We need a hand-turned table mill for pepper, other small spices and cracked coffee. It is for people who cook and eat at the same table and want a spoonful or two ground fresh. It will sell through kitchen and gift shops, so it stays on show and must look like a traditional kitchen piece. Whole coffee beans are outside its job.

The user fills it without taking anything apart, steadies it with one hand and turns it with the other. The grounds collect inside and are taken out without tipping the mill. Fineness is set by hand and must stay put. The mill meets damp hands, spice oils and wiping with a wet cloth. Now and then a hard piece jams it and the user pushes harder; nothing may break. Nothing else has to fit it.

| Need | Target or limit |
|---|---|
| Volume | 1,000 a year |
| Factory cost | €60 at most; tooling €8,000 at most in all |
| Height | 210 mm at most |
| Room on the table, turning parts included | circle of 110 mm |
| Width where the hand steadies it | 65 mm at most |
| Mass, empty | 800 g at most |
| One filling | 20 ml or more; the grounds' container takes a full filling |
| Largest piece fed | 5 mm |
| Gap where the grounds leave the grinding faces | settable from 0.1 to 0.9 mm, no tools |
| Hand force at a grinding torque of 0.6 N m | 20 N at most |
| Jam | 2 N m, no damage |
| Grounds' container | stays shut when the mill is tipped forward; opens with 10 N at most |
| Faces that touch food | no leaded metal |
| Cleaning | grinding parts come out with common hand tools |

# The design

**What the hand and the jam ask for**

Two torques set the sizes: 0.6 N m in normal grinding and 2 N m in a jam. With a plain crank on the grinding shaft, 20 N at the knob needs a radius of 30 mm before any friction. The 110 mm circle, with a 21 mm knob, allows about 44 mm. I take 36 mm: 600 / 36 = 16.7 N, and the knob sweeps a circle of 94 mm. Gears would cut the force, but it is already low enough, and they would add parts to keep clean.

In a jam the knob sees 2,000 / 36 = 56 N. That push acts 35 mm above the middle of the upper bearing, and the bearings are 54 mm apart. The lower one therefore takes 56 × 35 / 54 = 36 N and the upper one 92 N.

**A body that must not be pulled**

The body has to be washable, free of smell and good to look at. Wood takes up spice oil. A sand-cast brass box with 3 mm walls weighs about 4 × 55 × 95 × 3 mm³ × 0.0085 g/mm³ = 530 g, and with roughly 490 g of other parts it breaks the 800 g limit. A glazed porcelain jar weighs 210 g and a pottery can supply it finished. It is 58 mm square at the foot and 50 mm under the top band, so a hand closes round it.

Fired ware varies by 1 to 2 % and is weak in tension. Grinding it to size would eat into the €60, so the metal is fitted loosely. The top plate's square skirt has 1.8 mm of total play over the 64.6 mm rim, and cork 1 mm thick lies between them.

Screws in the rim would pull on the porcelain, and cement would stop the mill being taken apart. Instead two 3 mm stainless rods run from the mechanism down to a 2 mm brass base under the jar's floor, and squeeze the jar between cork and cork. Tightened to 0.12 N m, each rod pulls about 0.12 / (0.2 × 0.003) = 200 N. With a friction of 0.3 on the cork at about 30 mm, 400 N resists some 3.6 N m, more than the jam. If it slips, the square skirt stops it.

The rods' nuts are round and knurled, 12 mm across. Two fingertips pushing 10 N each tighten them, and no spanner fits. For the fingers, the jar's foot leaves 5 mm of depth under the base, and 18 mm before and behind each nut.

**Getting corns in and grounds out**

The hopper is an open bowl, filled past the crank, which swings 14 mm above its rim. A bent brass bridge stands inside, 2.4 mm proud of the rim, and carries the upper bearing. A bearing plate across the mouth would be simpler but would block filling. The throat is 23 mm wide round a 7 mm spindle, which leaves 8 mm, and 7 mm at the bridge's tongues.

A cone turning in a ring suits a vertical feed: the wide mouth cracks the corns and the narrow end cuts them. Four vanes and seven pockets do the first job; 36 teeth on the cone and 32 in the ring do the second. Both burrs are 420 stainless, milled, hardened and ground.

Grounds leave past the cone's rim, through the windows of a turned brass strap that is also the lower bearing, and down a 25 mm tube into a drawer. A screw-on pot under the mill would need a thread in fired ware, which cannot hold the size. The tube ends 2.6 mm above the drawer's sides.

**Setting the grind from above**

A setting screw underneath would sit over the drawer, in the dust. I hang the spindle from a nut above the crank instead. Turning the nut lifts the spindle through the crank's square hole and closes the burrs. A spring pushes the spindle down again and keeps the nut pressed on the crank, so the setting holds by friction.

The cone's half-angle is 18°, so the gap is the drop times sin 18°. The travel is 3.5 mm, from burr contact to the cone's landing on the strap, and gives 0 to 1.08 mm. One turn of the M5 thread changes the gap by 0.25 mm. The spring gives about 10 N at the coarse end and 23 N at the fine end. An acetal cup covers its coils.

**The drawer**

The tray is a 0.5 mm brass strip, 30 mm wide, 52 mm long and 22 mm high, bent round a soldered 1 mm floor. Drawing it from one sheet would need a press tool, and I keep the tooling money for the top plate, whose dome and skirt do need one. The jar's runners leave 0.75 mm a side. A brass surround tidies the opening in the porcelain, and two phosphor bronze leaves click in behind it.

**Making a thousand a year**

Die-casting tools cannot be paid for at this volume. The hopper and crank are sand-cast, with stock left on the faces to be machined. Flat brass parts are laser-cut and bent, which needs inside radii of at least the sheet thickness. Round parts are turned from bar, with coves that a tool can enter.

Brass sheet parts, bearings and the drawer's pull are C260, which has no lead added. The top nut, knob seat and knob pin are free-cutting C360, which suits only the last two, as they stay outside the bowl. The jar, porcelain knob, strap screws, M3 nuts, washers and cross pin are bought.

**Putting it together**

Bridge, collar, hopper and plate are staked and soldered on a mandrel, so that the bearings line up. The ring goes in from below, then the spindle with its pinned cone, spring and cup. The strap, carrying the tube and rods, closes the bottom with two screws. Crank and nut go on top. The surround is bolted to the jar, the mechanism is lowered onto the cork, the base is drawn up by two nuts, and the drawer slides in.

**Check against the brief**

- Cost and tooling: not costed. The loose fits on bought porcelain, sand castings, bent tray and single main press tool serve them, but quotes for parts, press tool and casting patterns have to be added up before release.
- Height: met, 189 mm.
- Room on the table: met, 94 mm circle.
- Width at the hand: met, 58 mm from side to side at the foot and 61.5 mm over the band below the 68 mm plate.
- Mass: met, about 700 g, of which 217 g is fired ware.
- Filling: met for the hopper, about 21 ml. To be tested for the drawer: it holds 30.7 ml level against the hopper's 21.3 ml, but the grounds heap up under the tube and may bulk up. At a slope of about 35° the heap leaves some 12 × 8.4 / 2 × 29 mm³ = 1.5 ml empty at the front alone, and about 2.7 ml with the corners and the back. The other 28 ml let the grounds grow 28 / 21.3 = 1.31 times. Pepper, at about 2.9 g a teaspoon whole and 2.3 g ground, grows 1.26 times. A bowl 4 mm higher, with its rim above the bridge, would hold 25.7 ml and ask for 32 ml. Full fillings have to be ground into the drawer to settle it.
- Pieces of 5 mm: met. The narrowest place on the feed path is 6.5 mm, at the burrs' mouth. The 4.5 mm spaces between spring cup and bridge legs are bypassed front and back.
- Gap: met, 0 to 1.08 mm, by hand. It stays put: the thread climbs 0.8 mm in 14 mm, a slope of 0.06, against a friction of about 0.15.
- Hand force: to be tested. It is 16.7 N before friction. The spring and the side loads add about 2 N, and the thrust of crushing adds some more, so the margin under 20 N is thin. If the test goes over, the crank must grow towards 44 mm.
- Jam: to be tested. The crank's arm sees about 80 MPa in bending, at which sand-cast CC754S begins to yield, so the stronger CC768S must replace it. The bridge's tongues see about 160 MPa by a simple frame sum; soft C260 would bend, so the drawing must call for half-hard sheet. The clamped porcelain also needs trying: a spanner on hexagon nuts could load its runners several times over, and a cracked runner can shed sharp chips beside the food. The round rod nuts take no spanner, but the runners have yet to be tried at the hardest pull fingers give, and the mill can't be released before that.
- Drawer: to be tested. I estimate 1.6 N to start it and 3 to 4 N to release it, against about 0.5 N of weight.
- No leaded metal on food: missed. The hopper is poured in the lead-free casting brass CC768S. The crank's CC754S and the top nut's C360 contain lead, and spice poured past them can touch both. The crank needs the hopper's alloy, and the nut C260.
- Cleaning: met. Two nuts free the head; two screws and the top nut, which turns by hand, free the burrs. The screwdriver needs a slim blade at least 80 mm long, to reach past the rods.
- Damp, oils and wet cloth: glaze, stainless steel and acetal stand them. Bare brass tarnishes; the buyer has yet to say whether it may darken or needs lacquer outside.

Two more weak spots stay open. The drawer has no outer stop and comes free after 54 mm, and the hopper has no lid, so a hard corn can jump out. A stop and a lid must be added, unless the buyer, whose answer isn't in, can do without.

design.py (build123d, millimetres) builds the pieces and their assembly, and ends with product, the parts list, where each made piece names the folder of its shop programs. Its other words: bodies: what moves as one, the first standing still; joins: how the copies of a body hold; joints: a tree, each at 0 in the pose drawn; holds_by: the pair that keeps a setting, or hand, or load; flexible: thin and springy; stops: copies that meet at the end of a range; followers: pushed along until they touch; springs: their two ends; order: each copy with the way it comes from, and how far; show: about six seconds of the product at work; set: formed after fitting; comes_out: pulls right out; bends: pressed aside as the other moves; yearly: how many are made in a year; spec: the ratings, loads, sizes and flows of such a product.

FILE: design.py
"""Porcelain box mill with a brass hopper, crank and drawer."""
from math import acos, atan2, cos, degrees, pi, radians, sin, sqrt, tan

from build123d import *


# Body and top plate
BODY_FOOT, BODY_H, BODY_R, BODY_EDGE_R = 58, 95, 3, 1.8
LEAN = 3  # of each wall, degrees
BAND_W, BAND_Z, BAND_R = 61.5, 77.5, 4
LIP_W, LIP_H, LIP_R = 64.6, 4, 5.5  # rim that keys into the plate's skirt
BODY_WALL, FLOOR_Z, BASE_W, BASE_T = 4, 7, 48, 2
BASE_LEAD, BASE_BEVEL = 1.4, 25  # height and angle of the ramp that lifts the drawer in
CORK_T, CORK_SQUEEZE, CORK_W, CORK_HOLE, CORK_R = 1, 0.1, 64, 54, 2
PAD_W, PAD_L, PAD_SQUEEZE = 4, 40, 0.2  # cork between base and runners, close to the walls
RUNNER_Z = FLOOR_Z + CORK_T - PAD_SQUEEZE
PLATE_W, PLATE_T, PLATE_CLIP, PLATE_EDGE_R, SKIRT = 68, 0.8, 3.2, 2.4, 6
DOME_D, DOME_TOP_D, DOME_H, DOME_FOOT_R, DOME_TOP_R = 60, 43, 5.4, 5, 7.5
PLATE_Z = BODY_H + CORK_T - CORK_SQUEEZE + PLATE_T

# Hopper, from the top of the dome
HOPPER_Z = PLATE_Z + DOME_H
HOPPER_H, RIM_D, RIM_T, MOUTH_D, NECK_D, FOOT_D, FOOT_T = 28.5, 50, 1.8, 43, 27.5, 38.5, 1.6
FLARE_Z, FLARE_R, BOWL_Z, BOWL_R, BOWL_WALL, BELLY_D, BELLY_Z, LIP_COVE_R = 2.8, 3.5, 7.6, 14.5, 1.4, 41.4, 19, 1.6
THROAT_D, THROAT_Z, LEDGE_D, LEDGE_Z = 23, 2.5, 29.6, 10.5
SPIGOT_D, SPIGOT_L = 37, 10
BRIDGE_SPAN, BRIDGE_W, BRIDGE_T, BRIDGE_R, BRIDGE_Z = 23.9, 16, 1.5, 3, 133
TONGUE_W, STAKE_W, STAKE_H = 8, 9.6, 0.8  # in keyways of the throat, and staked under it
TONGUE_L = LEDGE_Z - THROAT_Z
LEG = BRIDGE_Z - HOPPER_Z - LEDGE_Z
COLLAR_H, COLLAR_D, COLLAR_FOOT_T, COLLAR_NECK_D, COLLAR_BALL_Z = 14, 13.4, 2.6, 9.4, 9.5
FINE_COVE_R, COVE_R, WIDE_COVE_R = 0.8, 1.4, 2
KNURL_PITCH, KNURL_DEPTH, ROPE_SLANT = 1, 0.25, 30
COLLAR_STEM_D, COLLAR_STEM_L = 10, 2
COLLAR_RECESS_D, COLLAR_RECESS = 7.4, 4.8  # keeps the square's corners off the bearing

# Burrs and what carries them
RING_D, RING_H, FLANGE_T, RELIEF_D, RELIEF_H, RELIEF_R = 26, 18.5, 7, 25, 5.5, 0.8
UNDERCUT_R, UNDERCUT_DEPTH = 0.75, 0.3  # run-out at a shoulder
EXIT_D, RING_THROAT_D, RING_MOUTH_D, RING_ANGLE = 21, 18, 22, 15
CONE_H, CONE_ANGLE, VANE_D, CONE_PAD_D, CONE_PAD_H = 15, 18, 15, 10, 0.5
# Flutes: count, cutter's diameter, then (radius, angle, z) of the cutter's tip at each end
CONE_VANES = 4, 8, (8.5, 0, 11), (13.8, 30, 3)
CONE_TEETH = 36, 1.5, (9.6, 0, 3.3), (10.95, 0, -0.5)
RING_RIDGES = 7, 6, (9.2, 0, 19), (6.4, -20, 8.5)
RING_TEETH = 32, 1.5, (10.3, 0, 5), (8.9, 22, 12.5)
STRAP_D, STRAP_T, SPOKE_W, WINDOW_D, REGISTER_H = 41, 4.5, 3, 22, 1.5
OUTLETS, OUTLET_W, OUTLET_ANGLE = 4, 4, 40  # gaps in the register let the coarsest grounds past the cone's rim
CHUTE_D, CHUTE_WALL, CHUTE_L, CHUTE_LAP = 25, 0.5, 49, 2
SCREW_R, SCREW_ANGLE, SCREW_L, SCREW_TAP, SCREW_DRILL = 15.75, 20, 16, 6, 7.5
TIE_R, TIE_L, TIE_THREAD, TIE_NOTCH = 17.5, 83.5, 8, 6
M3, M3_PITCH, M3_CORE, M3_CLEAR, M3_NUT_T, CLAY_HOLE, WASHER_T = 3, 0.5, 2.5, 3.4, 2.4, 4, 0.5
THUMB_NUT_D, THUMB_NUT_T = 12, 3
EDGE_BREAK = 0.4
SOLDER_GAP = 0.2  # on the diameter
RING_THROAT_Z = RELIEF_H + (EXIT_D - RING_THROAT_D) / 2 / tan(radians(RING_ANGLE))
VANE_Z = (EXIT_D - VANE_D) / 2 / tan(radians(CONE_ANGLE))
RING_Z = HOPPER_Z - SPIGOT_L - FLANGE_T
STRAP_Z = RING_Z - STRAP_T

# Spindle and grind setting
JOURNAL_D, END_D, END_L, SQUARE, SQUARE_L, TIP_L, PLAY = 7, 6, 26, 5, 10.2, 8.5, 0.06
REGISTER_PLAY = 0.03  # of the strap in the ring
M5, M5_PITCH, M5_CORE, M5_RELIEF_D, M5_RELIEF_L, M5_CHAMFER = 5, 0.8, 4.2, 3.8, 1.6, 0.6
PIN_D, PIN_L, PIN_Z = 2, 10, 9.5  # from one flute's root to the opposite one
RESERVE = 1  # left under the crank at burr contact, for wear and tolerance
SPRING_D, SPRING_WIRE, SPRING_COILS, SPRING_FREE, SPRING_L = 9.4, 1, 4, 15, 10
SPRING_SEAT_D, SPRING_SEAT_T = 9.5, 1.5
CUP_D, CUP_H, CUP_T, CUP_BORE, CUP_HOLE = 12, 14, 1.5, 9.8, 7.2
TRAVEL = RELIEF_H - REGISTER_H - CONE_PAD_H  # from burr contact down to the strap
SETTING = 1.2  # below burr contact, as the mill stands
CONE_Z = RING_Z + RELIEF_H - SETTING
SHOULDER_Z = CONE_Z + CONE_H
CUP_Z = BRIDGE_Z - COLLAR_STEM_L
SPRING_Z = CUP_Z - CUP_T - SPRING_L
JOURNAL_L = BRIDGE_Z + COLLAR_H - RESERVE - SHOULDER_Z - SETTING

# Crank, from its parting plane
CRANK_R, CRANK_POSE = 36, 13
HUB_D, HUB_FOOT_D, HUB_UP, HUB_DOWN = 12.6, 10, 6, 2.5
BOSS_D, BOSS_FOOT_D, BOSS_UP, BOSS_DOWN, DRAFT = 13, 8.4, 1.5, 4.5, 3
RIB_D, RIB_FOOT_D, RIB_UP, RIB_DOWN, RIB_ANGLE = 3, 2, 5, 1.5, -105
# Sections: x, y, width, height above and depth below the parting
ARM = [(1.5, -2, 6.5, 4, 2), (4.5, -5.5, 9.5, 4.4, 2), (7, -9.5, 12, 5.2, 2.6), (8.5, -13.5, 9.5, 4.4, 3.3),
       (11, -17, 6.8, 3.3, 3.7), (15.5, -19.3, 6, 3, 3.7), (21.5, -20.2, 5.8, 2.8, 3.6), (28, -18.9, 5.8, 2.7, 3.5),
       (34, -15.3, 6, 2.3, 3.7), (38.6, -9.5, 6.6, 1.3, 4.1), (39, -1.5, 5.6, 1.2, 3.6)]
SCROLL = [(5.5, -16, 2.6, 1.6, 1.6), (2.5, -12.5, 3.2, 3.4, 1.8), (1.5, -8.8, 3.4, 5, 1.8),
          (4.2, -5.4, 3.4, 5, 1.8), (7.5, -3.4, 3.4, 4, 1.8), (10.5, -5, 2.6, 2, 1.6)]
CRANK_Z = BRIDGE_Z + COLLAR_H + HUB_DOWN
NUT_H, NUT_D, NUT_FLANGE_T, NUT_NECK_D, NUT_BALL_D, NUT_BALL_Z = 16.3, 13.6, 2.8, 7.8, 12.8, 10.5
PIP_D, PIP_H, GIRDLE_R, GIRDLE_DEPTH = 2.8, 0.3, 1.1, 0.2
NUT_TAP, NUT_DRILL = 12, 13.5
NUT_RECESS_D, NUT_RECESS = 7.2, 1.8  # clears the square
SEAT_H, SEAT_D, SEAT_FLANGE_T, SEAT_TOP_D, SEAT_TOP_T = 14, 19, 2.6, 16.4, 2.2
SEAT_STEP_D, SEAT_STEP_Z, SEAT_STEP_H, SEAT_NECK_D, SEAT_NECK_Z = 13.8, 3.9, 1.1, 11.8, (6, 9.5)
KNOB_H, KNOB_D, KNOB_END_D = 13.1, 21.4, 15
KNOB_BORE, KNOB_PLAY, AXLE_D, SEAT_BORE = 7.6, 0.4, 7, 5.2
HEAD_H, HEAD_D, HEAD_T, HEAD_NECK_D, HEAD_BALL_D, HEAD_BALL_Z = 10.5, 11.8, 1.5, 9.8, 11, 5.1
SHANK_L, SHANK_THREAD = SEAT_H + BOSS_UP + BOSS_DOWN, 8
SEAT_Z = CRANK_Z + BOSS_UP

# Drawer and surround, measured up the leaning front wall
SURROUND_W, SURROUND_T, SURROUND_Z, EAVE_Z, PEAK_Z, GABLE_R = 51, 0.8, 2, 33.6, 44.8, 42
BOLT_Z, BOLT_HEAD_D, BOLT_HEAD_T = 37.3, 5.4, 1.2
FRONT_W, FRONT_H, FRONT_T, FRONT_R, PULL_Z = 40.5, 25.5, 1, 5.5, 17.8
PULL_H, PULL_FOOT_D, PULL_FOOT_T, PULL_NECK_D, PULL_BALL_D, PULL_BALL_Z = 14, 8, 1.6, 5, 9.6, 9.3
PULL_STEM_D, PULL_STEM_L, BOLT_L = 3, 1.5, 9
TRAY_W, TRAY_L, TRAY_H, TRAY_T, TRAY_R, TRAY_LAP, TRAY_FLOOR_T = 30, 52, 22, 0.5, 5, 4.5, 1
OPENING_W, CLAY_GAP, RUNNER_GAP, RUNNER_LEAD = 37, 1, 0.75, 12
WINDOW_W, WINDOW_Z, WINDOW_H, WINDOW_R = 33.8, 6, 23.8, 1.5
TAB_W, TAB_L, TAB_Z, TAB_RELIEF = 5, 3, 11, 0.8  # tabs between the jambs stop the surround turning
# Springs whose knees click in behind the window's sides
LEAF_T, LEAF_W, LEAF_Z, LEAF_ROOT, LEAF_L, LEAF_TIP, LEAF_R = 0.3, 6, 18, 6, 17, 2.6, 0.8
LEAF_RISE, LEAF_RAMP, LEAF_FREE, LEAF_BEVEL = 8.5, 30, 3.5, 20  # degrees
LEAF_KNEE = Vector(0, LEAF_T / 2) + Vector(LEAF_L, 0).rotate(Axis.Z, LEAF_RISE)
LEAF_DEPTH = LEAF_KNEE.X + (LEAF_KNEE.Y + LEAF_T / 2 / cos(radians(LEAF_RAMP)) - (WINDOW_W - TRAY_W) / 2) / tan(radians(LEAF_RAMP))
DRAWER_TRAVEL = 54
WALL_Y = -BODY_FOOT / 2
FRONT_WALL = Pos(0, WALL_Y, 0) * Rot(90 - LEAN, 0, 0)
TRAY_Y = WALL_Y + FLOOR_Z * tan(radians(LEAN)) - SURROUND_T / cos(radians(LEAN))
ON_FLOOR = (Align.CENTER, Align.CENTER, Align.MIN)


def polar(r, angle, z=0):
    return Vector(r * cos(radians(angle)), r * sin(radians(angle)), z)


def ball(rim, neck_d, cove_r, ball_d, centre, top):
    """An outline from a flange's rim through a cove and over a ball, to the axis at height top."""
    r, out = ball_d / 2, neck_d / 2 + cove_r
    rise = acos(out / (r + cove_r))
    hollow = Vector(out, centre - out * tan(rise))
    to_rim = Vector(rim) - hollow
    fall = pi + atan2(to_rim.Y, to_rim.X) - acos(cove_r / to_rim.length)
    crown = (sqrt(r * r - (top - centre) ** 2), top)
    with BuildLine() as outline:
        cove = CenterArc(hollow, cove_r, 180 - degrees(rise), degrees(rise + fall))
        Line(rim, cove @ 1)
        RadiusArc(cove @ 0, crown, -r)
        Line(crown, (0, top))
    return outline.line


def corner(sketch, *point):
    return sketch.vertices().sort_by_distance(point)[0]


def drilled(d, depth):
    """Half section of a blind hole with its drill point."""
    return (0, 0), (d / 2, 0), (d / 2, depth), (0, depth + d / 2 / tan(radians(59)))


def knurl(d, z, height, slant=0):
    """The grooves of a straight or slanted knurl round a rim."""
    count, lean = round(pi * d / KNURL_PITCH), tan(radians(slant))
    with BuildPart() as groove:
        with BuildSketch(Plane.XY.offset(z)):
            with Locations((d / 2, lean * height / 2)):
                Rectangle(KNURL_DEPTH * sqrt(2), KNURL_DEPTH * sqrt(2), rotation=45)
        extrude(amount=height / cos(radians(slant)), dir=Vector(0, -lean, 1).normalized())
    with BuildPart() as grooves:
        with PolarLocations(0, count, 180 / count):
            add(groove.part)
    return grooves.part


def flute(cutter, start, end):
    """The groove that an upright end mill leaves on its way in and along a straight, sloping path."""
    a, way = polar(*start), polar(*end) - polar(*start)
    run = Vector(way.X, way.Y)
    with BuildPart() as groove:
        with BuildSketch(Plane(a + run / 2, x_dir=run, z_dir=(0, 0, 1))) as slot:
            SlotCenterToCenter(run.length, cutter)
        extrude(amount=way.length, dir=way.normalized())
        extrude(slot.sketch, amount=way.Z, mode=Mode.INTERSECT)
        extrude(slot.sketch, amount=-way.Z)
    return groove.part


def limb(rows):
    """A cast bar with a crowned back, a crowned belly and a drafted band on each side."""
    path = Edge.make_spline([Vector(*row[:2]) for row in rows])
    with BuildPart() as bar:
        for x, y, width, up, down in rows:
            ahead = path.tangent_at(path.param_at_point((x, y, 0)))
            with BuildSketch(Plane((x, y, 0), x_dir=Vector(0, 0, 1).cross(ahead), z_dir=ahead)):
                with BuildLine():
                    side, top, low = width / 2 - 0.15, up * 0.4, -down * 0.5
                    for s in (1, -1):
                        Polyline((s * side, top), (s * width / 2, 0), (s * side, low))
                    Spline((side, top), (0, up), (-side, top))
                    Spline((side, low), (0, -down), (-side, low))
                make_face()
        loft()
    return bar.part


def make_body():
    """Fired ware, which a pottery slip-casts and glazes to these sizes."""
    waist, wall = BODY_FOOT - 2 * BAND_Z * tan(radians(LEAN)), 2 * BODY_WALL
    floor = BODY_FOOT - 2 * FLOOR_Z * tan(radians(LEAN)) - wall
    with BuildPart() as body:
        for z, w in ((0, BODY_FOOT), (BAND_Z, waist)):
            with BuildSketch(Plane.XY.offset(z)):
                RectangleRounded(w, w, BODY_R)
        loft()
        fillet(body.edges().group_by(Axis.Z)[0], BODY_EDGE_R)
        with BuildSketch(Plane.XY.offset(BAND_Z)):
            RectangleRounded(BAND_W, BAND_W, BAND_R)
        extrude(amount=BODY_H - BAND_Z)
        fillet(body.faces().filter_by(Plane.XY).sort_by(Axis.Z)[1].edges(), BODY_EDGE_R)
        with BuildSketch(Plane.XY.offset(BODY_H)):
            RectangleRounded(LIP_W, LIP_W, LIP_R)
        extrude(amount=-LIP_H)
        # Hollow and foot recess
        for z, w in ((RUNNER_Z + BODY_WALL, floor), (BAND_Z, waist - wall), (BAND_Z + 1.5 * BODY_WALL, BAND_W - wall), (BODY_H, BAND_W - wall)):
            with BuildSketch(Plane.XY.offset(z)):
                RectangleRounded(w, w, BODY_EDGE_R)
        loft(ruled=True, mode=Mode.SUBTRACT)
        with BuildSketch():
            RectangleRounded(floor, floor, BODY_R)
        extrude(amount=RUNNER_Z, mode=Mode.SUBTRACT)
        # The drawer's opening runs on through the floor and leaves two runners, notched for the tie rods
        with BuildSketch(Plane.XY.offset(FLOOR_Z - CLAY_GAP)):
            jamb, runner = OPENING_W / 2, TRAY_W / 2 + RUNNER_GAP
            Polygon((0, WALL_Y), (jamb, WALL_Y), (jamb, -floor / 2), (runner, RUNNER_LEAD - floor / 2), (runner, floor / 2), (0, floor / 2), align=None)
            mirror(about=Plane.YZ)
            SlotCenterToCenter(2 * TIE_R, TIE_NOTCH)
        extrude(amount=RUNNER_Z + BODY_WALL - FLOOR_Z + CLAY_GAP, mode=Mode.SUBTRACT)
        with Locations((0, WALL_Y, RUNNER_Z + BODY_WALL)):
            Box(OPENING_W, 2 * wall, FLOOR_Z + TRAY_H + CLAY_GAP - RUNNER_Z - BODY_WALL, align=ON_FLOOR, mode=Mode.SUBTRACT)
        with Locations(FRONT_WALL * Pos(0, BOLT_Z)):
            Cylinder(CLAY_HOLE / 2, 2 * wall, mode=Mode.SUBTRACT)
    return body.part


def make_cushion():
    with BuildPart() as cushion:
        with BuildSketch():
            RectangleRounded(CORK_W, CORK_W, BAND_R)
            RectangleRounded(CORK_HOLE, CORK_HOLE, CORK_R, mode=Mode.SUBTRACT)
        extrude(amount=CORK_T)
    return cushion.part


def make_base():
    """The drawer's floor; it spreads the pull of the tie rods out to the walls, and fits either way round."""
    with BuildPart() as base:
        with BuildSketch():
            RectangleRounded(BASE_W, BASE_W, BODY_R)
            with PolarLocations(TIE_R, 2):
                Circle(M3_CLEAR / 2, mode=Mode.SUBTRACT)
        extrude(amount=BASE_T)
        with BuildSketch(Plane.YZ):
            edge = BASE_W / 2
            Polygon((edge, BASE_T - BASE_LEAD), (edge, BASE_T), (edge - BASE_LEAD / tan(radians(BASE_BEVEL)), BASE_T), align=None)
            mirror(about=Plane.YZ)
        extrude(amount=BASE_W / 2, both=True, mode=Mode.SUBTRACT)
    return base.part


def make_base_pad():
    with BuildPart() as pad:
        with BuildSketch():
            RectangleRounded(PAD_W, PAD_L, CORK_T)
        extrude(amount=CORK_T)
    return pad.part


def plate_form(under=0, depth=SKIRT):
    """The solid below the top plate's upper face, or below a face that lies so far under it."""
    with BuildPart() as form:
        with BuildSketch(Plane.XY.offset(-depth)) as plan:
            Rectangle(PLATE_W, PLATE_W)
            chamfer(plan.vertices(), PLATE_CLIP)
            fillet(plan.vertices(), 3.2)
            if under:
                offset(amount=-under)
        extrude(amount=depth - under)
        fillet(form.edges().group_by(Axis.Z)[-1], PLATE_EDGE_R - under)
        with BuildSketch(Plane.XZ) as dome:
            shift = under * tan(atan2(2 * DOME_H, DOME_D - DOME_TOP_D) / 2)
            foot, top = (DOME_D / 2 - shift, -under), (DOME_TOP_D / 2 - shift, DOME_H - under)
            edge = PLATE_W / 2 - PLATE_EDGE_R - 0.1
            Polygon((0, -depth), (edge, -depth), (edge, -under), foot, top, (0, top[1]), align=None)
            fillet(corner(dome, *foot), DOME_FOOT_R + under)
            fillet(corner(dome, *top), DOME_TOP_R - under)
        revolve(axis=Axis.Z)
    return form.part


def make_top_plate():
    with BuildPart() as plate:
        add(plate_form())
        add(plate_form(PLATE_T), mode=Mode.SUBTRACT)
        Hole((SPIGOT_D + SOLDER_GAP) / 2)
    return plate.part


def hopper_blank():
    """The hopper as turned."""
    neck, throat, seat, spigot, under_rim = NECK_D / 2, THROAT_D / 2, RING_D / 2, SPIGOT_D / 2, HOPPER_H - RIM_T
    belly, inside, lip = (BELLY_D / 2, BELLY_Z), (BELLY_D / 2 - BOWL_WALL, BELLY_Z), (MOUTH_D / 2 + BOWL_WALL - 0.5, under_rim)
    with BuildPart() as blank:
        with BuildSketch(Plane.XZ) as section:
            with BuildLine():
                Polyline((seat, -SPIGOT_L), (spigot, -SPIGOT_L), (spigot, 0), (FOOT_D / 2, 0), (FOOT_D / 2, FOOT_T), (neck, FLARE_Z), (neck, BOWL_Z))
                RadiusArc((neck, BOWL_Z), belly, -BOWL_R)
                Polyline(belly, lip, (RIM_D / 2, under_rim), (RIM_D / 2, HOPPER_H), (MOUTH_D / 2, HOPPER_H), inside)
                RadiusArc(inside, (LEDGE_D / 2, LEDGE_Z), BOWL_R - BOWL_WALL)
                Polyline((LEDGE_D / 2, LEDGE_Z), (throat, LEDGE_Z), (throat, THROAT_Z), (seat, THROAT_Z), (seat, -SPIGOT_L))
            make_face()
            fillet(corner(section, neck, FLARE_Z), FLARE_R)
            fillet([corner(section, neck, BOWL_Z), corner(section, *lip)], LIP_COVE_R)
            ends = (RIM_D / 2, HOPPER_H), (MOUTH_D / 2, HOPPER_H), (spigot, -SPIGOT_L), (seat, -SPIGOT_L)
            chamfer([corner(section, *end) for end in ends], EDGE_BREAK)
        revolve(axis=Axis.Z)
    return blank.part


def make_hopper():
    with BuildPart() as hopper:
        add(hopper_blank())
        Box(BRIDGE_SPAN + SOLDER_GAP, TONGUE_W + SOLDER_GAP, HOPPER_H, align=ON_FLOOR, mode=Mode.SUBTRACT)
        with Locations(Pos(0, 0, -SPIGOT_L) * Rot(180, 0, 0)), PolarLocations(SCREW_R, 2, -SCREW_ANGLE):
            Hole(M3 / 2, SCREW_TAP)
            Hole(M3_CORE / 2, SCREW_DRILL)
        add([knurl(FOOT_D, 0, FOOT_T + 0.5, ROPE_SLANT), knurl(RIM_D, HOPPER_H - RIM_T, RIM_T)], mode=Mode.SUBTRACT)
    return hopper.part


def make_bridge(head=STAKE_W):
    """The ends of its tongues are spread to the width head once it stands in the hopper."""
    with BuildPart() as bridge:
        with BuildSketch(Plane.XZ) as arch:
            for inset, mode in ((0, Mode.ADD), (BRIDGE_T, Mode.SUBTRACT)):
                with Locations((0, -inset)):
                    RectangleRounded(BRIDGE_SPAN - 2 * inset, 4 * LEG, BRIDGE_R + BRIDGE_T - inset, align=(Align.CENTER, Align.MAX), mode=mode)
        extrude(amount=BRIDGE_W / 2, both=True)
        with BuildSketch(Plane.YZ):
            Rectangle(BRIDGE_W, LEG, align=(Align.CENTER, Align.MAX))
            Rectangle(TONGUE_W, LEG + TONGUE_L, align=(Align.CENTER, Align.MAX))
            with Locations((0, -LEG - TONGUE_L)):
                Rectangle(head, STAKE_H * STAKE_W / head, align=(Align.CENTER, Align.MAX))
        extrude(amount=BRIDGE_SPAN, both=True, mode=Mode.INTERSECT)
        Hole((COLLAR_STEM_D + SOLDER_GAP) / 2)
    return bridge.part

def make_collar():
    rim, stem = (COLLAR_D / 2, COLLAR_FOOT_T), COLLAR_STEM_D / 2
    with BuildPart() as collar:
        with BuildSketch(Plane.XZ):
            with BuildLine():
                Polyline((0, COLLAR_H), (0, -COLLAR_STEM_L), (stem, -COLLAR_STEM_L), (stem, 0), (COLLAR_D / 2, 0), rim)
                add(ball(rim, COLLAR_NECK_D, COVE_R, COLLAR_D, COLLAR_BALL_Z, COLLAR_H))
            make_face()
        revolve(axis=Axis.Z)
        with Locations((0, 0, COLLAR_H)):
            CounterBoreHole(JOURNAL_D / 2, COLLAR_RECESS_D / 2, COLLAR_RECESS)
        add(knurl(COLLAR_D, 0, COLLAR_FOOT_T + 0.5), mode=Mode.SUBTRACT)
    return collar.part

def make_ring_burr():
    with BuildPart() as ring:
        with BuildSketch(Plane.XZ) as section:
            outside = (RING_D - PLAY) / 2
            Polygon((RELIEF_D / 2, 0), (SPIGOT_D / 2, 0), (SPIGOT_D / 2, FLANGE_T), (outside, FLANGE_T), (outside, RING_H),
                    (RING_MOUTH_D / 2, RING_H), (RING_THROAT_D / 2, RING_THROAT_Z), (EXIT_D / 2, RELIEF_H), (RELIEF_D / 2, RELIEF_H), align=None)
            chamfer(corner(section, outside, RING_H), EDGE_BREAK)
            fillet(corner(section, RELIEF_D / 2, RELIEF_H), RELIEF_R)
            with Locations((outside + UNDERCUT_R - UNDERCUT_DEPTH, FLANGE_T + UNDERCUT_R)):
                Circle(UNDERCUT_R, mode=Mode.SUBTRACT)
        revolve(axis=Axis.Z)
        for count, *path in (RING_TEETH, RING_RIDGES):
            groove = flute(*path)
            with PolarLocations(0, count):
                add(groove, mode=Mode.SUBTRACT)
        with BuildSketch():
            with PolarLocations(SCREW_R + 2, 2):
                SlotCenterToCenter(4, M3_CLEAR)
        extrude(amount=FLANGE_T, mode=Mode.SUBTRACT)
    return ring.part


def make_cone_burr():
    bore, pad, vane = END_D / 2, CONE_PAD_D / 2, VANE_D / 2
    with BuildPart() as cone:
        with BuildSketch(Plane.XZ):
            Polygon((bore, -CONE_PAD_H), (pad, -CONE_PAD_H), (pad, 0), (EXIT_D / 2, 0), (vane, VANE_Z), (vane, CONE_H), (bore, CONE_H), align=None)
        revolve(axis=Axis.Z)
        for count, *path in (CONE_VANES, CONE_TEETH):
            groove = flute(*path)
            with PolarLocations(0, count):
                add(groove, mode=Mode.SUBTRACT)
        with Locations(Plane.YZ.shift_origin((0, 0, PIN_Z))):
            Hole(PIN_D / 2)
    return cone.part


def make_spindle():
    end, journal, tip = (END_D - PLAY) / 2, (JOURNAL_D - PLAY) / 2, JOURNAL_L + SQUARE_L
    with BuildPart() as spindle:
        with BuildSketch(Plane.XZ) as section:
            Polygon((0, -END_L), (end, -END_L), (end, 0), (journal, 0), (journal, tip), (M5_RELIEF_D / 2, tip),
                    (M5_RELIEF_D / 2, tip + M5_RELIEF_L), (M5 / 2, tip + M5_RELIEF_L), (M5 / 2, tip + TIP_L), (0, tip + TIP_L), align=None)
            chamfer([corner(section, end, -END_L), corner(section, M5 / 2, tip + TIP_L)], M5_CHAMFER)
            with Locations((0, SPRING_Z - SHOULDER_Z)):
                Rectangle(SPRING_SEAT_D / 2, SPRING_SEAT_T, align=(Align.MIN, Align.MAX))
            with Locations((end - UNDERCUT_DEPTH, 0)):
                Rectangle(end, 2 * UNDERCUT_R, align=(Align.MIN, Align.MAX), mode=Mode.SUBTRACT)
        revolve(axis=Axis.Z)
        with BuildSketch(Plane.XY.offset(JOURNAL_L)):
            Circle(JOURNAL_D)
            Rectangle(SQUARE - PLAY, SQUARE - PLAY, mode=Mode.SUBTRACT)
        extrude(amount=SQUARE_L, mode=Mode.SUBTRACT)
        with Locations(Plane.YZ.shift_origin((0, 0, PIN_Z - CONE_H))):
            Hole(PIN_D / 2)
    return spindle.part


def make_spring_cup():
    """Grips the spring's end coil and turns with it, under the collar; its skirt keeps the spice out of the coils."""
    grip = -CUP_T - SPRING_WIRE
    with BuildPart() as cup:
        with BuildSketch(Plane.XZ):
            Polygon((CUP_HOLE / 2, 0), (CUP_HOLE / 2, -CUP_T), (SPRING_D / 2, -CUP_T), (SPRING_D / 2, grip), (CUP_BORE / 2, grip),
                    (CUP_BORE / 2, -CUP_H), (CUP_D / 2, -CUP_H), (CUP_D / 2, 0), align=None)
        revolve(axis=Axis.Z)
    return cup.part


def strap_windows():
    with BuildSketch() as windows:
        Circle(WINDOW_D / 2)
        Circle(CONE_PAD_D / 2, mode=Mode.SUBTRACT)
        Rectangle(WINDOW_D, SPOKE_W, mode=Mode.SUBTRACT)
        fillet(windows.vertices(), 2.2)
    return windows.sketch


def outlet_path():
    """The middle line of one gap in the strap's register."""
    r, middle = (WINDOW_D + RELIEF_D) / 4, 180 / OUTLETS
    return Edge.make_three_point_arc(*(polar(r, middle + side * OUTLET_ANGLE / 2) for side in (-1, 0, 1)))


def make_strap():
    """The lower bearing. Four lugs centre it in the ring burr, and a spigot carries the chute."""
    register, lap = (RELIEF_D - REGISTER_PLAY) / 2, (CHUTE_D - SOLDER_GAP) / 2 - CHUTE_WALL
    with BuildPart() as strap:
        with BuildSketch(Plane.XZ) as section:
            Polygon((END_D / 2, -CHUTE_LAP), (lap, -CHUTE_LAP), (lap, 0), (STRAP_D / 2, 0), (STRAP_D / 2, STRAP_T), (register, STRAP_T),
                    (register, STRAP_T + REGISTER_H), (END_D / 2, STRAP_T + REGISTER_H), align=None)
            chamfer(corner(section, register, STRAP_T + REGISTER_H), EDGE_BREAK / 2)
        revolve(axis=Axis.Z)
        extrude(strap_windows(), amount=2 * STRAP_T, both=True, mode=Mode.SUBTRACT)
        with BuildSketch(Plane.XY.offset(STRAP_T)):
            with PolarLocations(0, OUTLETS):
                SlotArc(outlet_path(), OUTLET_W)
        extrude(amount=REGISTER_H, mode=Mode.SUBTRACT)
        for r, angle, d in ((SCREW_R, SCREW_ANGLE, M3_CLEAR), (TIE_R, 0, M3)):
            with PolarLocations(r, 2, angle):
                Hole(d / 2)
    return strap.part


def make_chute():
    return make_ring(CHUTE_D, CHUTE_D - 2 * CHUTE_WALL, CHUTE_L)


def boss(d, foot_d, up, down, stock):
    """A drafted round boss with a conical foot."""
    slope = tan(radians(DRAFT))
    with BuildPart() as round_end:
        with BuildSketch(Plane.XZ):
            Polygon((0, -down), (foot_d / 2, -down), (d / 2, 0), (d / 2 - (up + stock) * slope, up + stock), (0, up + stock), align=None)
        revolve(axis=Axis.Z)
        if stock:
            extrude(round_end.faces().sort_by(Axis.Z)[0], amount=stock, taper=DRAFT)
    return round_end.part


def crank_blank(stock=0):
    """The crank as cast, with so much stock on the faces of hub and boss."""
    hub, end = boss(HUB_D, HUB_FOOT_D, HUB_UP, HUB_DOWN, stock), boss(BOSS_D, BOSS_FOOT_D, BOSS_UP, BOSS_DOWN, stock)
    rib = boss(RIB_D, RIB_FOOT_D, RIB_UP, RIB_DOWN, 0)
    with BuildPart() as blank:
        add(hub)
        add(limb(ARM))
        add(limb(SCROLL))
        with Locations((CRANK_R, 0)):
            add(end)
        with Locations(polar(HUB_D / 2, RIB_ANGLE)):
            add(rib)
    return blank.part


def make_crank():
    with BuildPart() as crank:
        add(crank_blank())
        Box(SQUARE, SQUARE, 4 * HUB_UP, mode=Mode.SUBTRACT)
        with Locations((CRANK_R, 0)):
            Hole(M5 / 2)
    return crank.part


def make_top_nut():
    rim = (NUT_D / 2, NUT_FLANGE_T)
    with BuildPart() as nut:
        with BuildSketch(Plane.XZ):
            with BuildLine():
                Polyline((0, NUT_H), (0, 0), (NUT_D / 2, 0), rim)
                add(ball(rim, NUT_NECK_D, COVE_R, NUT_BALL_D, NUT_BALL_Z, NUT_H))
            make_face()
            Rectangle(PIP_D / 2, NUT_H + PIP_H, align=Align.MIN)
            with Locations((NUT_BALL_D / 2 - GIRDLE_DEPTH + GIRDLE_R, NUT_BALL_Z)):
                Circle(GIRDLE_R, mode=Mode.SUBTRACT)
            Polygon(*drilled(M5_CORE, NUT_DRILL), align=None, mode=Mode.SUBTRACT)
            Rectangle(M5 / 2, NUT_TAP, align=Align.MIN, mode=Mode.SUBTRACT)
            Rectangle(NUT_RECESS_D / 2, NUT_RECESS, align=Align.MIN, mode=Mode.SUBTRACT)
        revolve(axis=Axis.Z)
        add(knurl(NUT_D, 0, NUT_FLANGE_T + 0.5, ROPE_SLANT / 2), mode=Mode.SUBTRACT)
    return nut.part


def make_knob_seat():
    top, step = SEAT_TOP_D / 2, (SEAT_STEP_D / 2, SEAT_STEP_Z)
    waist = [(SEAT_NECK_D / 2, z) for z in SEAT_NECK_Z]
    with BuildPart() as seat:
        with BuildSketch(Plane.XZ) as section:
            Polygon((0, 0), (SEAT_D / 2, 0), (SEAT_D / 2, SEAT_FLANGE_T), step, (SEAT_STEP_D / 2, SEAT_STEP_Z + SEAT_STEP_H), *waist,
                    (top, SEAT_H - SEAT_TOP_T), (top, SEAT_H), (0, SEAT_H), align=None)
            fillet([corner(section, *end) for end in waist], WIDE_COVE_R)
            fillet(corner(section, *step), 1.2)
            chamfer(corner(section, top, SEAT_H), EDGE_BREAK)
        revolve(axis=Axis.Z)
        Hole(SEAT_BORE / 2)
        add([knurl(SEAT_D, 0, SEAT_FLANGE_T + 0.5), knurl(SEAT_TOP_D, SEAT_H - SEAT_TOP_T - 0.5, SEAT_TOP_T + 0.5)], mode=Mode.SUBTRACT)
    return seat.part


def make_knob():
    """Fired ware, like the body."""
    end, bore = KNOB_END_D / 2, KNOB_BORE / 2
    with BuildPart() as knob:
        with BuildSketch(Plane.XZ) as section:
            with BuildLine():
                Polyline((end, KNOB_H), (bore, KNOB_H), (bore, 0), (end, 0))
                Spline((end, 0), (end + 1.2, 2.5), (KNOB_D / 2, KNOB_H / 2 + 0.5), (end + 1.3, KNOB_H - 2), (end, KNOB_H))
            make_face()
            fillet([corner(section, end, 0), corner(section, end, KNOB_H)], 1)
        revolve(axis=Axis.Z)
    return knob.part


def make_knob_pin():
    head = KNOB_H + KNOB_PLAY
    rim = (HEAD_D / 2, head + HEAD_T)
    with BuildPart() as pin:
        with BuildSketch(Plane.XZ) as section:
            with BuildLine():
                Polyline((0, head + HEAD_H), (0, -SHANK_L), (M5 / 2, -SHANK_L), (M5 / 2, 0), (AXLE_D / 2, 0), (AXLE_D / 2, head), (HEAD_D / 2, head), rim)
                add(ball(rim, HEAD_NECK_D, FINE_COVE_R, HEAD_BALL_D, head + HEAD_BALL_Z, head + HEAD_H))
            make_face()
            chamfer(corner(section, M5 / 2, -SHANK_L), M5_CHAMFER)
        revolve(axis=Axis.Z)
        add(knurl(HEAD_D, head, HEAD_T + 0.5), mode=Mode.SUBTRACT)
    return pin.part


def surround_outline():
    half = SURROUND_W / 2
    with BuildSketch() as outline:
        with BuildLine():
            Polyline((0, SURROUND_Z), (half, SURROUND_Z), (half - 0.5, EAVE_Z))
            RadiusArc((half - 0.5, EAVE_Z), (0, PEAK_Z), GABLE_R)
            mirror(about=Plane.YZ)
        make_face()
        fillet([v for v in outline.vertices() if v.X > 1 or v.X < -1 or v.Y > EAVE_Z], 1.2)
        with Locations((0, BOLT_Z)):
            Circle((M3 + SOLDER_GAP) / 2, mode=Mode.SUBTRACT)
        with Locations((0, WINDOW_Z)):
            RectangleRounded(WINDOW_W, WINDOW_H, WINDOW_R, align=(Align.CENTER, Align.MIN), mode=Mode.SUBTRACT)
        with Locations((0, TAB_Z)):
            Rectangle(WINDOW_W + 5 * SURROUND_T, TAB_W + 2 * TAB_RELIEF, mode=Mode.SUBTRACT)
    return outline.sketch


def make_surround():
    t, side = SURROUND_T, WINDOW_W / 2
    with BuildPart() as surround:
        with BuildSketch():
            add(surround_outline())
        extrude(amount=t)
        with BuildSketch(Plane.XZ.offset(-TAB_Z)) as tabs:
            Polygon((side, -TAB_L), (side + t, -TAB_L), (side + t, 0), (side + 3 * t, 0), (side + 3 * t, t), (side, t), align=None)
            fillet(corner(tabs, side + t, 0), t)
            fillet(corner(tabs, side, t), 2 * t)
            mirror(about=Plane.YZ)
        extrude(amount=TAB_W / 2, both=True)
    return surround.part


def make_surround_bolt():
    with BuildPart() as bolt:
        with BuildSketch(Plane.XZ) as section:
            Polygon((0, -BOLT_L), (M3 / 2, -BOLT_L), (M3 / 2, 0), (BOLT_HEAD_D / 2, 0), (BOLT_HEAD_D / 2, BOLT_HEAD_T), (0, BOLT_HEAD_T), align=None)
            chamfer(corner(section, M3 / 2, -BOLT_L), EDGE_BREAK)
        revolve(axis=Axis.Z)
    return bolt.part


def make_drawer_front():
    with BuildPart() as front:
        with BuildSketch():
            RectangleRounded(FRONT_W, FRONT_H, FRONT_R)
            Circle((PULL_STEM_D + SOLDER_GAP) / 2, mode=Mode.SUBTRACT)
        extrude(amount=FRONT_T)
    return front.part


def make_pull():
    rim, stem = (PULL_FOOT_D / 2, PULL_FOOT_T), PULL_STEM_D / 2
    with BuildPart() as pull:
        with BuildSketch(Plane.XZ):
            with BuildLine():
                Polyline((0, PULL_H), (0, -PULL_STEM_L), (stem, -PULL_STEM_L), (stem, 0), (PULL_FOOT_D / 2, 0), rim)
                add(ball(rim, PULL_NECK_D, WIDE_COVE_R, PULL_BALL_D, PULL_BALL_Z, PULL_H))
            make_face()
        revolve(axis=Axis.Z)
    return pull.part


def tray_form(inset=0):
    """The solid inside the tray's outer face, or so far within it; its front leans with the wall."""
    with BuildPart() as form:
        with BuildSketch(Plane.YZ):
            Polygon((inset, 0), (TRAY_L - inset, 0), (TRAY_L - inset, TRAY_H), (inset + TRAY_H * tan(radians(LEAN)), TRAY_H), align=None)
        extrude(amount=TRAY_W / 2 - inset, both=True)
        for end, r in ((0, 2 * TRAY_T), (-1, TRAY_R)):
            fillet(form.faces().sort_by(Axis.Y)[end].edges().filter_by(Axis.X, reverse=True), r - inset)
    return form.part


def make_tray():
    """One strip, bent round the floor; its ends turn in and lap on the drawer front. The round corners lead it in."""
    with BuildPart() as tray:
        add(tray_form())
        add(tray_form(TRAY_T), mode=Mode.SUBTRACT)
        Box(TRAY_W - 2 * TRAY_LAP, TRAY_L, TRAY_H, align=ON_FLOOR, mode=Mode.SUBTRACT)
    return tray.part


def make_tray_floor():
    """Soldered all round, to the tray and, between its laps, to the drawer front."""
    inset, front = TRAY_T + SOLDER_GAP / 2, TRAY_FLOOR_T * tan(radians(LEAN))
    with BuildPart() as floor:
        with BuildSketch() as plan:
            with Locations((0, front + inset)):
                Rectangle(TRAY_W - 2 * inset, TRAY_L - front - 2 * inset, align=(Align.CENTER, Align.MIN))
            fillet(plan.vertices().group_by(Axis.Y)[-1], TRAY_R - inset)
            fillet(plan.vertices().group_by(Axis.Y)[0], TRAY_T)
            with Locations((0, front)):
                Rectangle(TRAY_W - 2 * TRAY_LAP - SOLDER_GAP, TRAY_LAP, align=(Align.CENTER, Align.MIN))
        extrude(amount=TRAY_FLOOR_T)
    return floor.part


def make_drawer_spring():
    """Free, it rises LEAF_FREE degrees further. Its root end is bevelled to slip past the window's edge."""
    with BuildPart() as leaf:
        with BuildSketch(Plane.XZ):
            with BuildLine():
                FilletPolyline((-LEAF_ROOT, LEAF_T / 2), (0, LEAF_T / 2), LEAF_KNEE, LEAF_KNEE + polar(LEAF_TIP, -LEAF_RAMP), radius=LEAF_R + LEAF_T / 2)
            trace(line_width=LEAF_T)
            Polygon((-LEAF_ROOT, 0), (LEAF_T / tan(radians(LEAF_BEVEL)) - LEAF_ROOT, LEAF_T), (-LEAF_ROOT, LEAF_T), align=None, mode=Mode.SUBTRACT)
        extrude(amount=LEAF_W / 2, both=True)
    return leaf.part


def make_ring(outside, bore, height):
    """A washer, a tube, or the room that the spring takes."""
    with BuildPart() as ring:
        Cylinder(outside / 2, height, align=ON_FLOOR)
        Hole(bore / 2)
    return ring.part


def make_screw(length):
    with BuildPart() as screw:
        Cylinder(2.8, 2.4, align=ON_FLOOR)
        fillet(screw.edges().sort_by(Axis.Z)[-1], 1.2)
        Cylinder(M3 / 2, length, align=(Align.CENTER, Align.CENTER, Align.MAX))
    return screw.part


def make_tie_rod():
    with BuildPart() as rod:
        Cylinder(M3 / 2, TIE_L, align=(Align.CENTER, Align.CENTER, Align.MAX))
    return rod.part


def make_nut():
    with BuildPart() as nut:
        with BuildSketch():
            RegularPolygon(2.75, 6, major_radius=False)
            Circle(M3 / 2, mode=Mode.SUBTRACT)
        extrude(amount=M3_NUT_T)
    return nut.part


def make_thumb_nut():
    """Round, so that no spanner can overload the porcelain."""
    with BuildPart() as nut:
        add(make_ring(THUMB_NUT_D, M3, THUMB_NUT_T))
        add(knurl(THUMB_NUT_D, 0, THUMB_NUT_T), mode=Mode.SUBTRACT)
    return nut.part


def make_cross_pin():
    with BuildPart() as pin:
        Cylinder(PIN_D / 2, PIN_L, rotation=(0, 90, 0))
        chamfer(pin.edges().filter_by(GeomType.CIRCLE), 0.3)
    return pin.part

if __name__ == "__main__":
    turned, screws, under_base = Rot(0, 0, CRANK_POSE), Rot(0, 0, SCREW_ANGLE), FLOOR_Z - BASE_T - WASHER_T
    handle = turned * Pos(CRANK_R, 0, SEAT_Z)
    behind_wall = FRONT_WALL * Pos(0, BOLT_Z, -BODY_WALL * cos(radians(LEAN))) * Rot(180, 0, 0)
    leaf = Pos(TRAY_W / 2, 0, -LEAF_DEPTH) * Rot(0, 90, 0) * Rot(0, 0, 180) * make_drawer_spring()
    washer, strap_screw, nut, thumb_nut = make_ring(7, 3.2, WASHER_T), make_screw(SCREW_L), make_nut(), make_thumb_nut()
    assembly = Compound(children=[
        Pos(0, 0, 0) * make_body(),  # Body-1
        Pos(0, 0, BODY_H) * make_cushion(),  # Cushion-1
        Pos(0, 0, PLATE_Z) * make_top_plate(),  # Top plate-1
        Pos(0, 0, HOPPER_Z) * make_hopper(),  # Hopper-1
        Pos(0, 0, BRIDGE_Z) * make_bridge(),  # Bridge-1
        Pos(0, 0, BRIDGE_Z) * make_collar(),  # Collar-1
        screws * Pos(0, 0, RING_Z) * make_ring_burr(),  # Ring burr-1
        Pos(0, 0, STRAP_Z) * make_strap(),  # Strap-1
        Pos(0, 0, STRAP_Z - CHUTE_L) * make_chute(),  # Chute-1
        *[screws * Pos(x, 0, STRAP_Z) * Rot(180, 0, 0) * strap_screw for x in (SCREW_R, -SCREW_R)],  # Strap screw
        *[Pos(x, 0, RING_Z - EDGE_BREAK / 2) * make_tie_rod() for x in (TIE_R, -TIE_R)],  # Tie rod
        Pos(0, 0, FLOOR_Z - BASE_T) * make_base(),  # Base-1
        *[Pos(side * (BASE_W - PAD_W) / 2, 0, FLOOR_Z) * make_base_pad() for side in (1, -1)],  # Base pad
        *[Pos(x, 0, under_base) * washer for x in (TIE_R, -TIE_R)],  # Wave washer
        *[Pos(x, 0, under_base) * Rot(180, 0, 0) * thumb_nut for x in (TIE_R, -TIE_R)],  # Thumb nut
        turned * Pos(0, 0, SHOULDER_Z) * make_spindle(),  # Spindle-1
        turned * Pos(0, 0, CONE_Z) * make_cone_burr(),  # Cone burr-1
        turned * Pos(0, 0, CONE_Z + PIN_Z) * make_cross_pin(),  # Cross pin-1
        Pos(0, 0, SPRING_Z) * make_ring(SPRING_D, SPRING_D - 2 * SPRING_WIRE, SPRING_L),  # Spring-1
        Pos(0, 0, CUP_Z) * make_spring_cup(),  # Spring cup-1
        turned * Pos(0, 0, CRANK_Z) * make_crank(),  # Crank-1
        Pos(0, 0, CRANK_Z + HUB_UP) * make_top_nut(),  # Top nut-1
        handle * make_knob_seat(),  # Knob seat-1
        handle * Pos(0, 0, SEAT_H) * make_knob(),  # Knob-1
        handle * Pos(0, 0, SEAT_H) * make_knob_pin(),  # Knob pin-1
        FRONT_WALL * make_surround(),  # Surround-1
        FRONT_WALL * Pos(0, BOLT_Z, SURROUND_T) * make_surround_bolt(),  # Surround bolt-1
        behind_wall * washer,  # Soft washer-1
        behind_wall * Pos(0, 0, WASHER_T) * nut,  # Nut-1
        Pos(0, TRAY_Y, FLOOR_Z) * make_tray(),  # Tray-1
        Pos(0, TRAY_Y, FLOOR_Z) * make_tray_floor(),  # Tray floor-1
        FRONT_WALL * Pos(0, PULL_Z, SURROUND_T) * make_drawer_front(),  # Drawer front-1
        FRONT_WALL * Pos(0, PULL_Z, SURROUND_T + FRONT_T) * make_pull(),  # Pull-1
        *[FRONT_WALL * Pos(0, LEAF_Z) * Rot(0, 0, side) * leaf for side in (0, 180)],  # Drawer spring
    ])


def made(folder, material, finish="brass"):
    return {"folder": folder, "material": material, "finish": finish}


def threads(male, d, pitch, z0, z1, at=(0,)):
    return {"threads": [{"male": male, "d": d, "pitch": pitch, "from": [x, 0, z0], "to": [x, 0, z1]} for x in at]}


UP, DOWN = [0, 0, 1], [0, 0, -1]
OUT = Plane(FRONT_WALL).z_dir
KNOB_AT = polar(CRANK_R, CRANK_POSE, SEAT_Z + SEAT_H + KNOB_H / 2)
LEAD = M5_PITCH / 360
STALL = 2  # N m from a hand when the burrs jam; grinding takes about 0.6
product = {
    "name": "Porcelain box mill",
    "yearly": 1000,
    "pieces": {
        # A pottery makes these two to this drawing; they are no stock items
        "Body": {"bought": "glazed porcelain jar 65 x 65 x 95", "material": "porcelain", "finish": "white ceramic", "grams": 210},
        "Knob": {"bought": "glazed porcelain bead 21 x 13", "material": "porcelain", "finish": "white ceramic", "grams": 7},
        "Cushion": made("cushion", "cork", "cork"),
        "Base": made("base", "brass C260"),
        "Base pad": made("base_pad", "cork", "cork"),
        "Top plate": made("top_plate", "brass C260"),
        "Hopper": made("hopper", "brass CC768S"),
        "Bridge": made("bridge", "brass C260") | {"set": True},
        "Collar": made("collar", "brass C260"),
        "Ring burr": made("ring_burr", "stainless steel 420", "stainless steel"),
        "Cone burr": made("cone_burr", "stainless steel 420", "stainless steel"),
        "Spindle": made("spindle", "stainless steel 420", "stainless steel") | threads(True, M5, M5_PITCH, JOURNAL_L + SQUARE_L + M5_RELIEF_L, JOURNAL_L + SQUARE_L + TIP_L),
        "Spring": made("spring", "stainless steel 304", "stainless steel"),
        "Spring cup": made("spring_cup", "acetal (POM)", "black plastic"),
        "Strap": made("strap", "brass C260") | threads(False, M3, M3_PITCH, 0, STRAP_T, (TIE_R, -TIE_R)),
        "Chute": made("chute", "brass C260"),
        "Tie rod": made("tie_rod", "stainless steel 304", "stainless steel") | {"threads": [
            {"male": True, "d": M3, "pitch": M3_PITCH, "from": [0, 0, z], "to": [0, 0, z - TIE_THREAD]} for z in (0, TIE_THREAD - TIE_L)]},
        "Crank": made("crank", "brass CC754S") | threads(False, M5, M5_PITCH, -BOSS_DOWN, BOSS_UP, (CRANK_R,)),
        "Top nut": made("top_nut", "brass C360") | threads(False, M5, M5_PITCH, NUT_RECESS, NUT_TAP),
        "Knob seat": made("knob_seat", "brass C360"),
        "Knob pin": made("knob_pin", "brass C360") | threads(True, M5, M5_PITCH, -SHANK_L, SHANK_THREAD - SHANK_L),
        "Surround": made("surround", "brass C260"),
        "Surround bolt": made("surround_bolt", "brass C260"),
        "Tray": made("tray", "brass C260"),
        "Tray floor": made("tray_floor", "brass C260"),
        "Drawer front": made("drawer_front", "brass C260"),
        "Pull": made("pull", "brass C260"),
        "Drawer spring": made("drawer_spring", "phosphor bronze", "bronze") | {"flexible": True},
        "Cross pin": {"bought": "spring pin ISO 8752 2x10, stainless", "material": "stainless steel", "finish": "stainless steel"},
        "Strap screw": {"bought": f"ISO7045 M3x{SCREW_L}", "finish": "stainless steel"},
        "Wave washer": {"bought": "DIN137 M3", "finish": "stainless steel"},
        "Soft washer": {"bought": "NYLON M3"},
        "Thumb nut": {"bought": "knurled thumb nut M3, 12x3, stainless", "material": "stainless steel", "finish": "stainless steel"} | threads(False, M3, M3_PITCH, 0, THUMB_NUT_T),
        "Nut": {"bought": "ISO4032 M3", "finish": "stainless steel"},
    },
    "bodies": {
        "frame": ["Body-1"],
        "crank": ["Crank-1", "Knob seat-1", "Knob pin-1", "Spring cup-1"],  # the cup turns with the spindle and, like the crank, stays at the collar
        "knob": ["Knob-1"],
        "nut": ["Top nut-1"],
        "spindle": ["Spindle-1", "Cone burr-1", "Cross pin-1"],
        "drawer": ["Tray-1", "Tray floor-1", "Drawer front-1", "Pull-1", "Drawer spring-1", "Drawer spring-2"],
    },
    "joins": [
        ["Bridge-1", "Hopper-1", "stake"],
        # Lead-free soft solder; one jig holds collar, bridge and hopper on a mandrel, and the bridge square to the plate
        ["Hopper-1", "Top plate-1", "solder"], ["Bridge-1", "Hopper-1", "solder"], ["Collar-1", "Bridge-1", "solder"], ["Chute-1", "Strap-1", "solder"],
        ["Tray floor-1", "Tray-1", "solder"], ["Drawer front-1", "Tray-1", "solder"], ["Drawer front-1", "Tray floor-1", "solder"],
        ["Pull-1", "Drawer front-1", "solder"], ["Surround bolt-1", "Surround-1", "solder"],
        ["Drawer spring-1", "Tray-1", "solder"], ["Drawer spring-2", "Tray-1", "solder"],
        ["Base pad-1", "Base-1", "glue"], ["Base pad-2", "Base-1", "glue"],
        # Threads carry these; the glue is threadlocker. The rods' nuts (0.12 N m, 200 N each) and the strap screws go in dry, and undo for cleaning
        ["Knob pin-1", "Crank-1", "glue"], ["Nut-1", "Surround bolt-1", "glue"], ["Tie rod-1", "Strap-1", "glue"], ["Tie rod-2", "Strap-1", "glue"],
        ["Cross pin-1", "Spindle-1", "press"], ["Cross pin-1", "Cone burr-1", "press"],
    ],
    "joints": [
        {"name": "crank", "type": "hinge", "on": "frame", "moves": "crank", "at": [0, 0, CRANK_Z], "axis": DOWN},
        {"name": "knob", "type": "hinge", "on": "crank", "moves": "knob", "at": KNOB_AT, "axis": UP},
        {"name": "lift", "type": "slide", "on": "crank", "moves": "spindle", "at": [0, 0, CRANK_Z], "axis": UP, "range": [SETTING - TRAVEL, SETTING]},
        {"name": "setting", "type": "screw", "pitch": M5_PITCH, "on": "spindle", "moves": "nut", "at": [0, 0, CRANK_Z + HUB_UP], "axis": DOWN,
         "range": [(SETTING - TIP_L) / LEAD, SETTING / LEAD], "holds_by": ["Top nut-1", "Crank-1"], "comes_out": True},  # the spring presses the nut on the crank
        {"name": "drawer", "type": "slide", "on": "frame", "moves": "drawer", "at": [0, WALL_Y, PULL_Z], "axis": [0, -1, 0], "range": [0, DRAWER_TRAVEL],
         "holds_by": ["Drawer spring-1", "Surround-1"], "comes_out": True},
    ],
    "followers": [{"joint": "lift", "between": ["Top nut-1", "Crank-1"], "toward": -1}],
    "stops": [
        {"joint": "lift", "at": SETTING, "between": ["Cone burr-1", "Ring burr-1"]},
        {"joint": "lift", "at": SETTING - TRAVEL, "between": ["Cone burr-1", "Strap-1"]},
        {"joint": "drawer", "at": 0, "between": ["Drawer front-1", "Surround-1"]},
    ],
    "bends": [["Drawer spring-1", "Surround-1"], ["Drawer spring-2", "Surround-1"]],
    "springs": [{"copy": "Spring-1", "from": ["spindle", [0, 0, SPRING_Z]], "to": ["crank", [0, 0, SPRING_Z + SPRING_L]]}],
    "order": [
        {"put": ["Body-1"]},
        {"group": "surround", "steps": [{"put": ["Surround-1"]}, {"put": ["Surround bolt-1"], "from": OUT, "travel": 12}]},
        {"put": ["@surround"], "from": OUT, "travel": 12},
        {"put": ["Soft washer-1"], "path": [OUT * -8, [0, 0, 70]]},
        {"put": ["Nut-1"], "path": [OUT * -8, [0, 0, 70]]},
        {"put": ["Cushion-1"], "from": UP, "travel": 10},
        {"group": "mill", "steps": [
            {"put": ["Hopper-1"]},
            {"put": ["Bridge-1"], "from": UP, "travel": 35},
            {"put": ["Collar-1"], "from": UP, "travel": 10},
            {"put": ["Top plate-1"], "from": DOWN, "travel": 15},
            {"put": ["Ring burr-1"], "from": DOWN, "travel": 20},
            {"group": "rotor", "steps": [
                {"put": ["Spindle-1"]},
                {"put": ["Cone burr-1"], "from": DOWN, "travel": 30},
                {"put": ["Cross pin-1"], "from": polar(1, CRANK_POSE), "travel": 15},
                {"put": ["Spring-1"], "from": UP, "travel": 50},
                {"put": ["Spring cup-1"], "from": UP, "travel": 50}]},
            {"put": ["@rotor"], "from": DOWN, "travel": 85},
            {"group": "outlet", "steps": [
                {"put": ["Strap-1"]},
                {"put": ["Chute-1"], "from": DOWN, "travel": 5},
                {"put": ["Tie rod-1", "Tie rod-2"], "from": DOWN, "travel": 10}]},
            {"put": ["@outlet"], "from": DOWN, "travel": 15},
            {"put": ["Strap screw-1", "Strap screw-2"], "from": DOWN, "travel": 20},
            {"group": "handle", "steps": [
                {"put": ["Crank-1"]},
                {"put": ["Knob seat-1"], "from": UP, "travel": 10},
                {"put": ["Knob-1"], "from": UP, "travel": 10},
                {"put": ["Knob pin-1"], "from": UP, "travel": 40}]},
            {"put": ["@handle"], "from": UP, "travel": 25},
            {"put": ["Top nut-1"], "from": UP, "travel": 15}]},
        {"put": ["@mill"], "from": UP, "travel": 100},
        {"group": "base", "steps": [{"put": ["Base-1"]}, {"put": ["Base pad-1", "Base pad-2"], "from": UP, "travel": 5}]},
        {"put": ["@base"], "from": DOWN, "travel": 10},
        {"put": ["Wave washer-1", "Wave washer-2"], "from": DOWN, "travel": 8},
        {"put": ["Thumb nut-1", "Thumb nut-2"], "from": DOWN, "travel": 8},
        {"group": "drawer", "steps": [
            {"put": ["Tray-1"]},
            {"put": ["Tray floor-1"], "from": DOWN, "travel": 5},
            {"put": ["Drawer front-1"], "from": OUT, "travel": 10},
            {"put": ["Pull-1"], "from": OUT, "travel": 10},
            {"put": ["Drawer spring-1"], "from": [1, 0, 0], "travel": 10},
            {"put": ["Drawer spring-2"], "from": [-1, 0, 0], "travel": 10}]},
        {"put": ["@drawer"], "from": [0, -1, 0], "travel": DRAWER_TRAVEL + 5},
    ],
    "show": [
        {"move": {"setting": 270}, "seconds": 1},
        {"move": {"crank": 1080, "knob": 1080}, "seconds": 3.5, "steady": True},
        {"move": {"drawer": 42}, "seconds": 1.2},
        {"move": {"drawer": 0}, "seconds": 0.8},
    ],
    "spec": {"size": [None, None, 180], "grams": 700, "work": [{"drive": "setting", "by": "finger", "out": "lift", "travel": TRAVEL, "newtons": 20}],
             "loads": [{"joint": "crank", "newton_metres": STALL}, {"on": "Knob-1", "newtons": round(1000 * STALL / CRANK_R), "way": polar(1, CRANK_POSE - 90), "at": KNOB_AT}]},
}
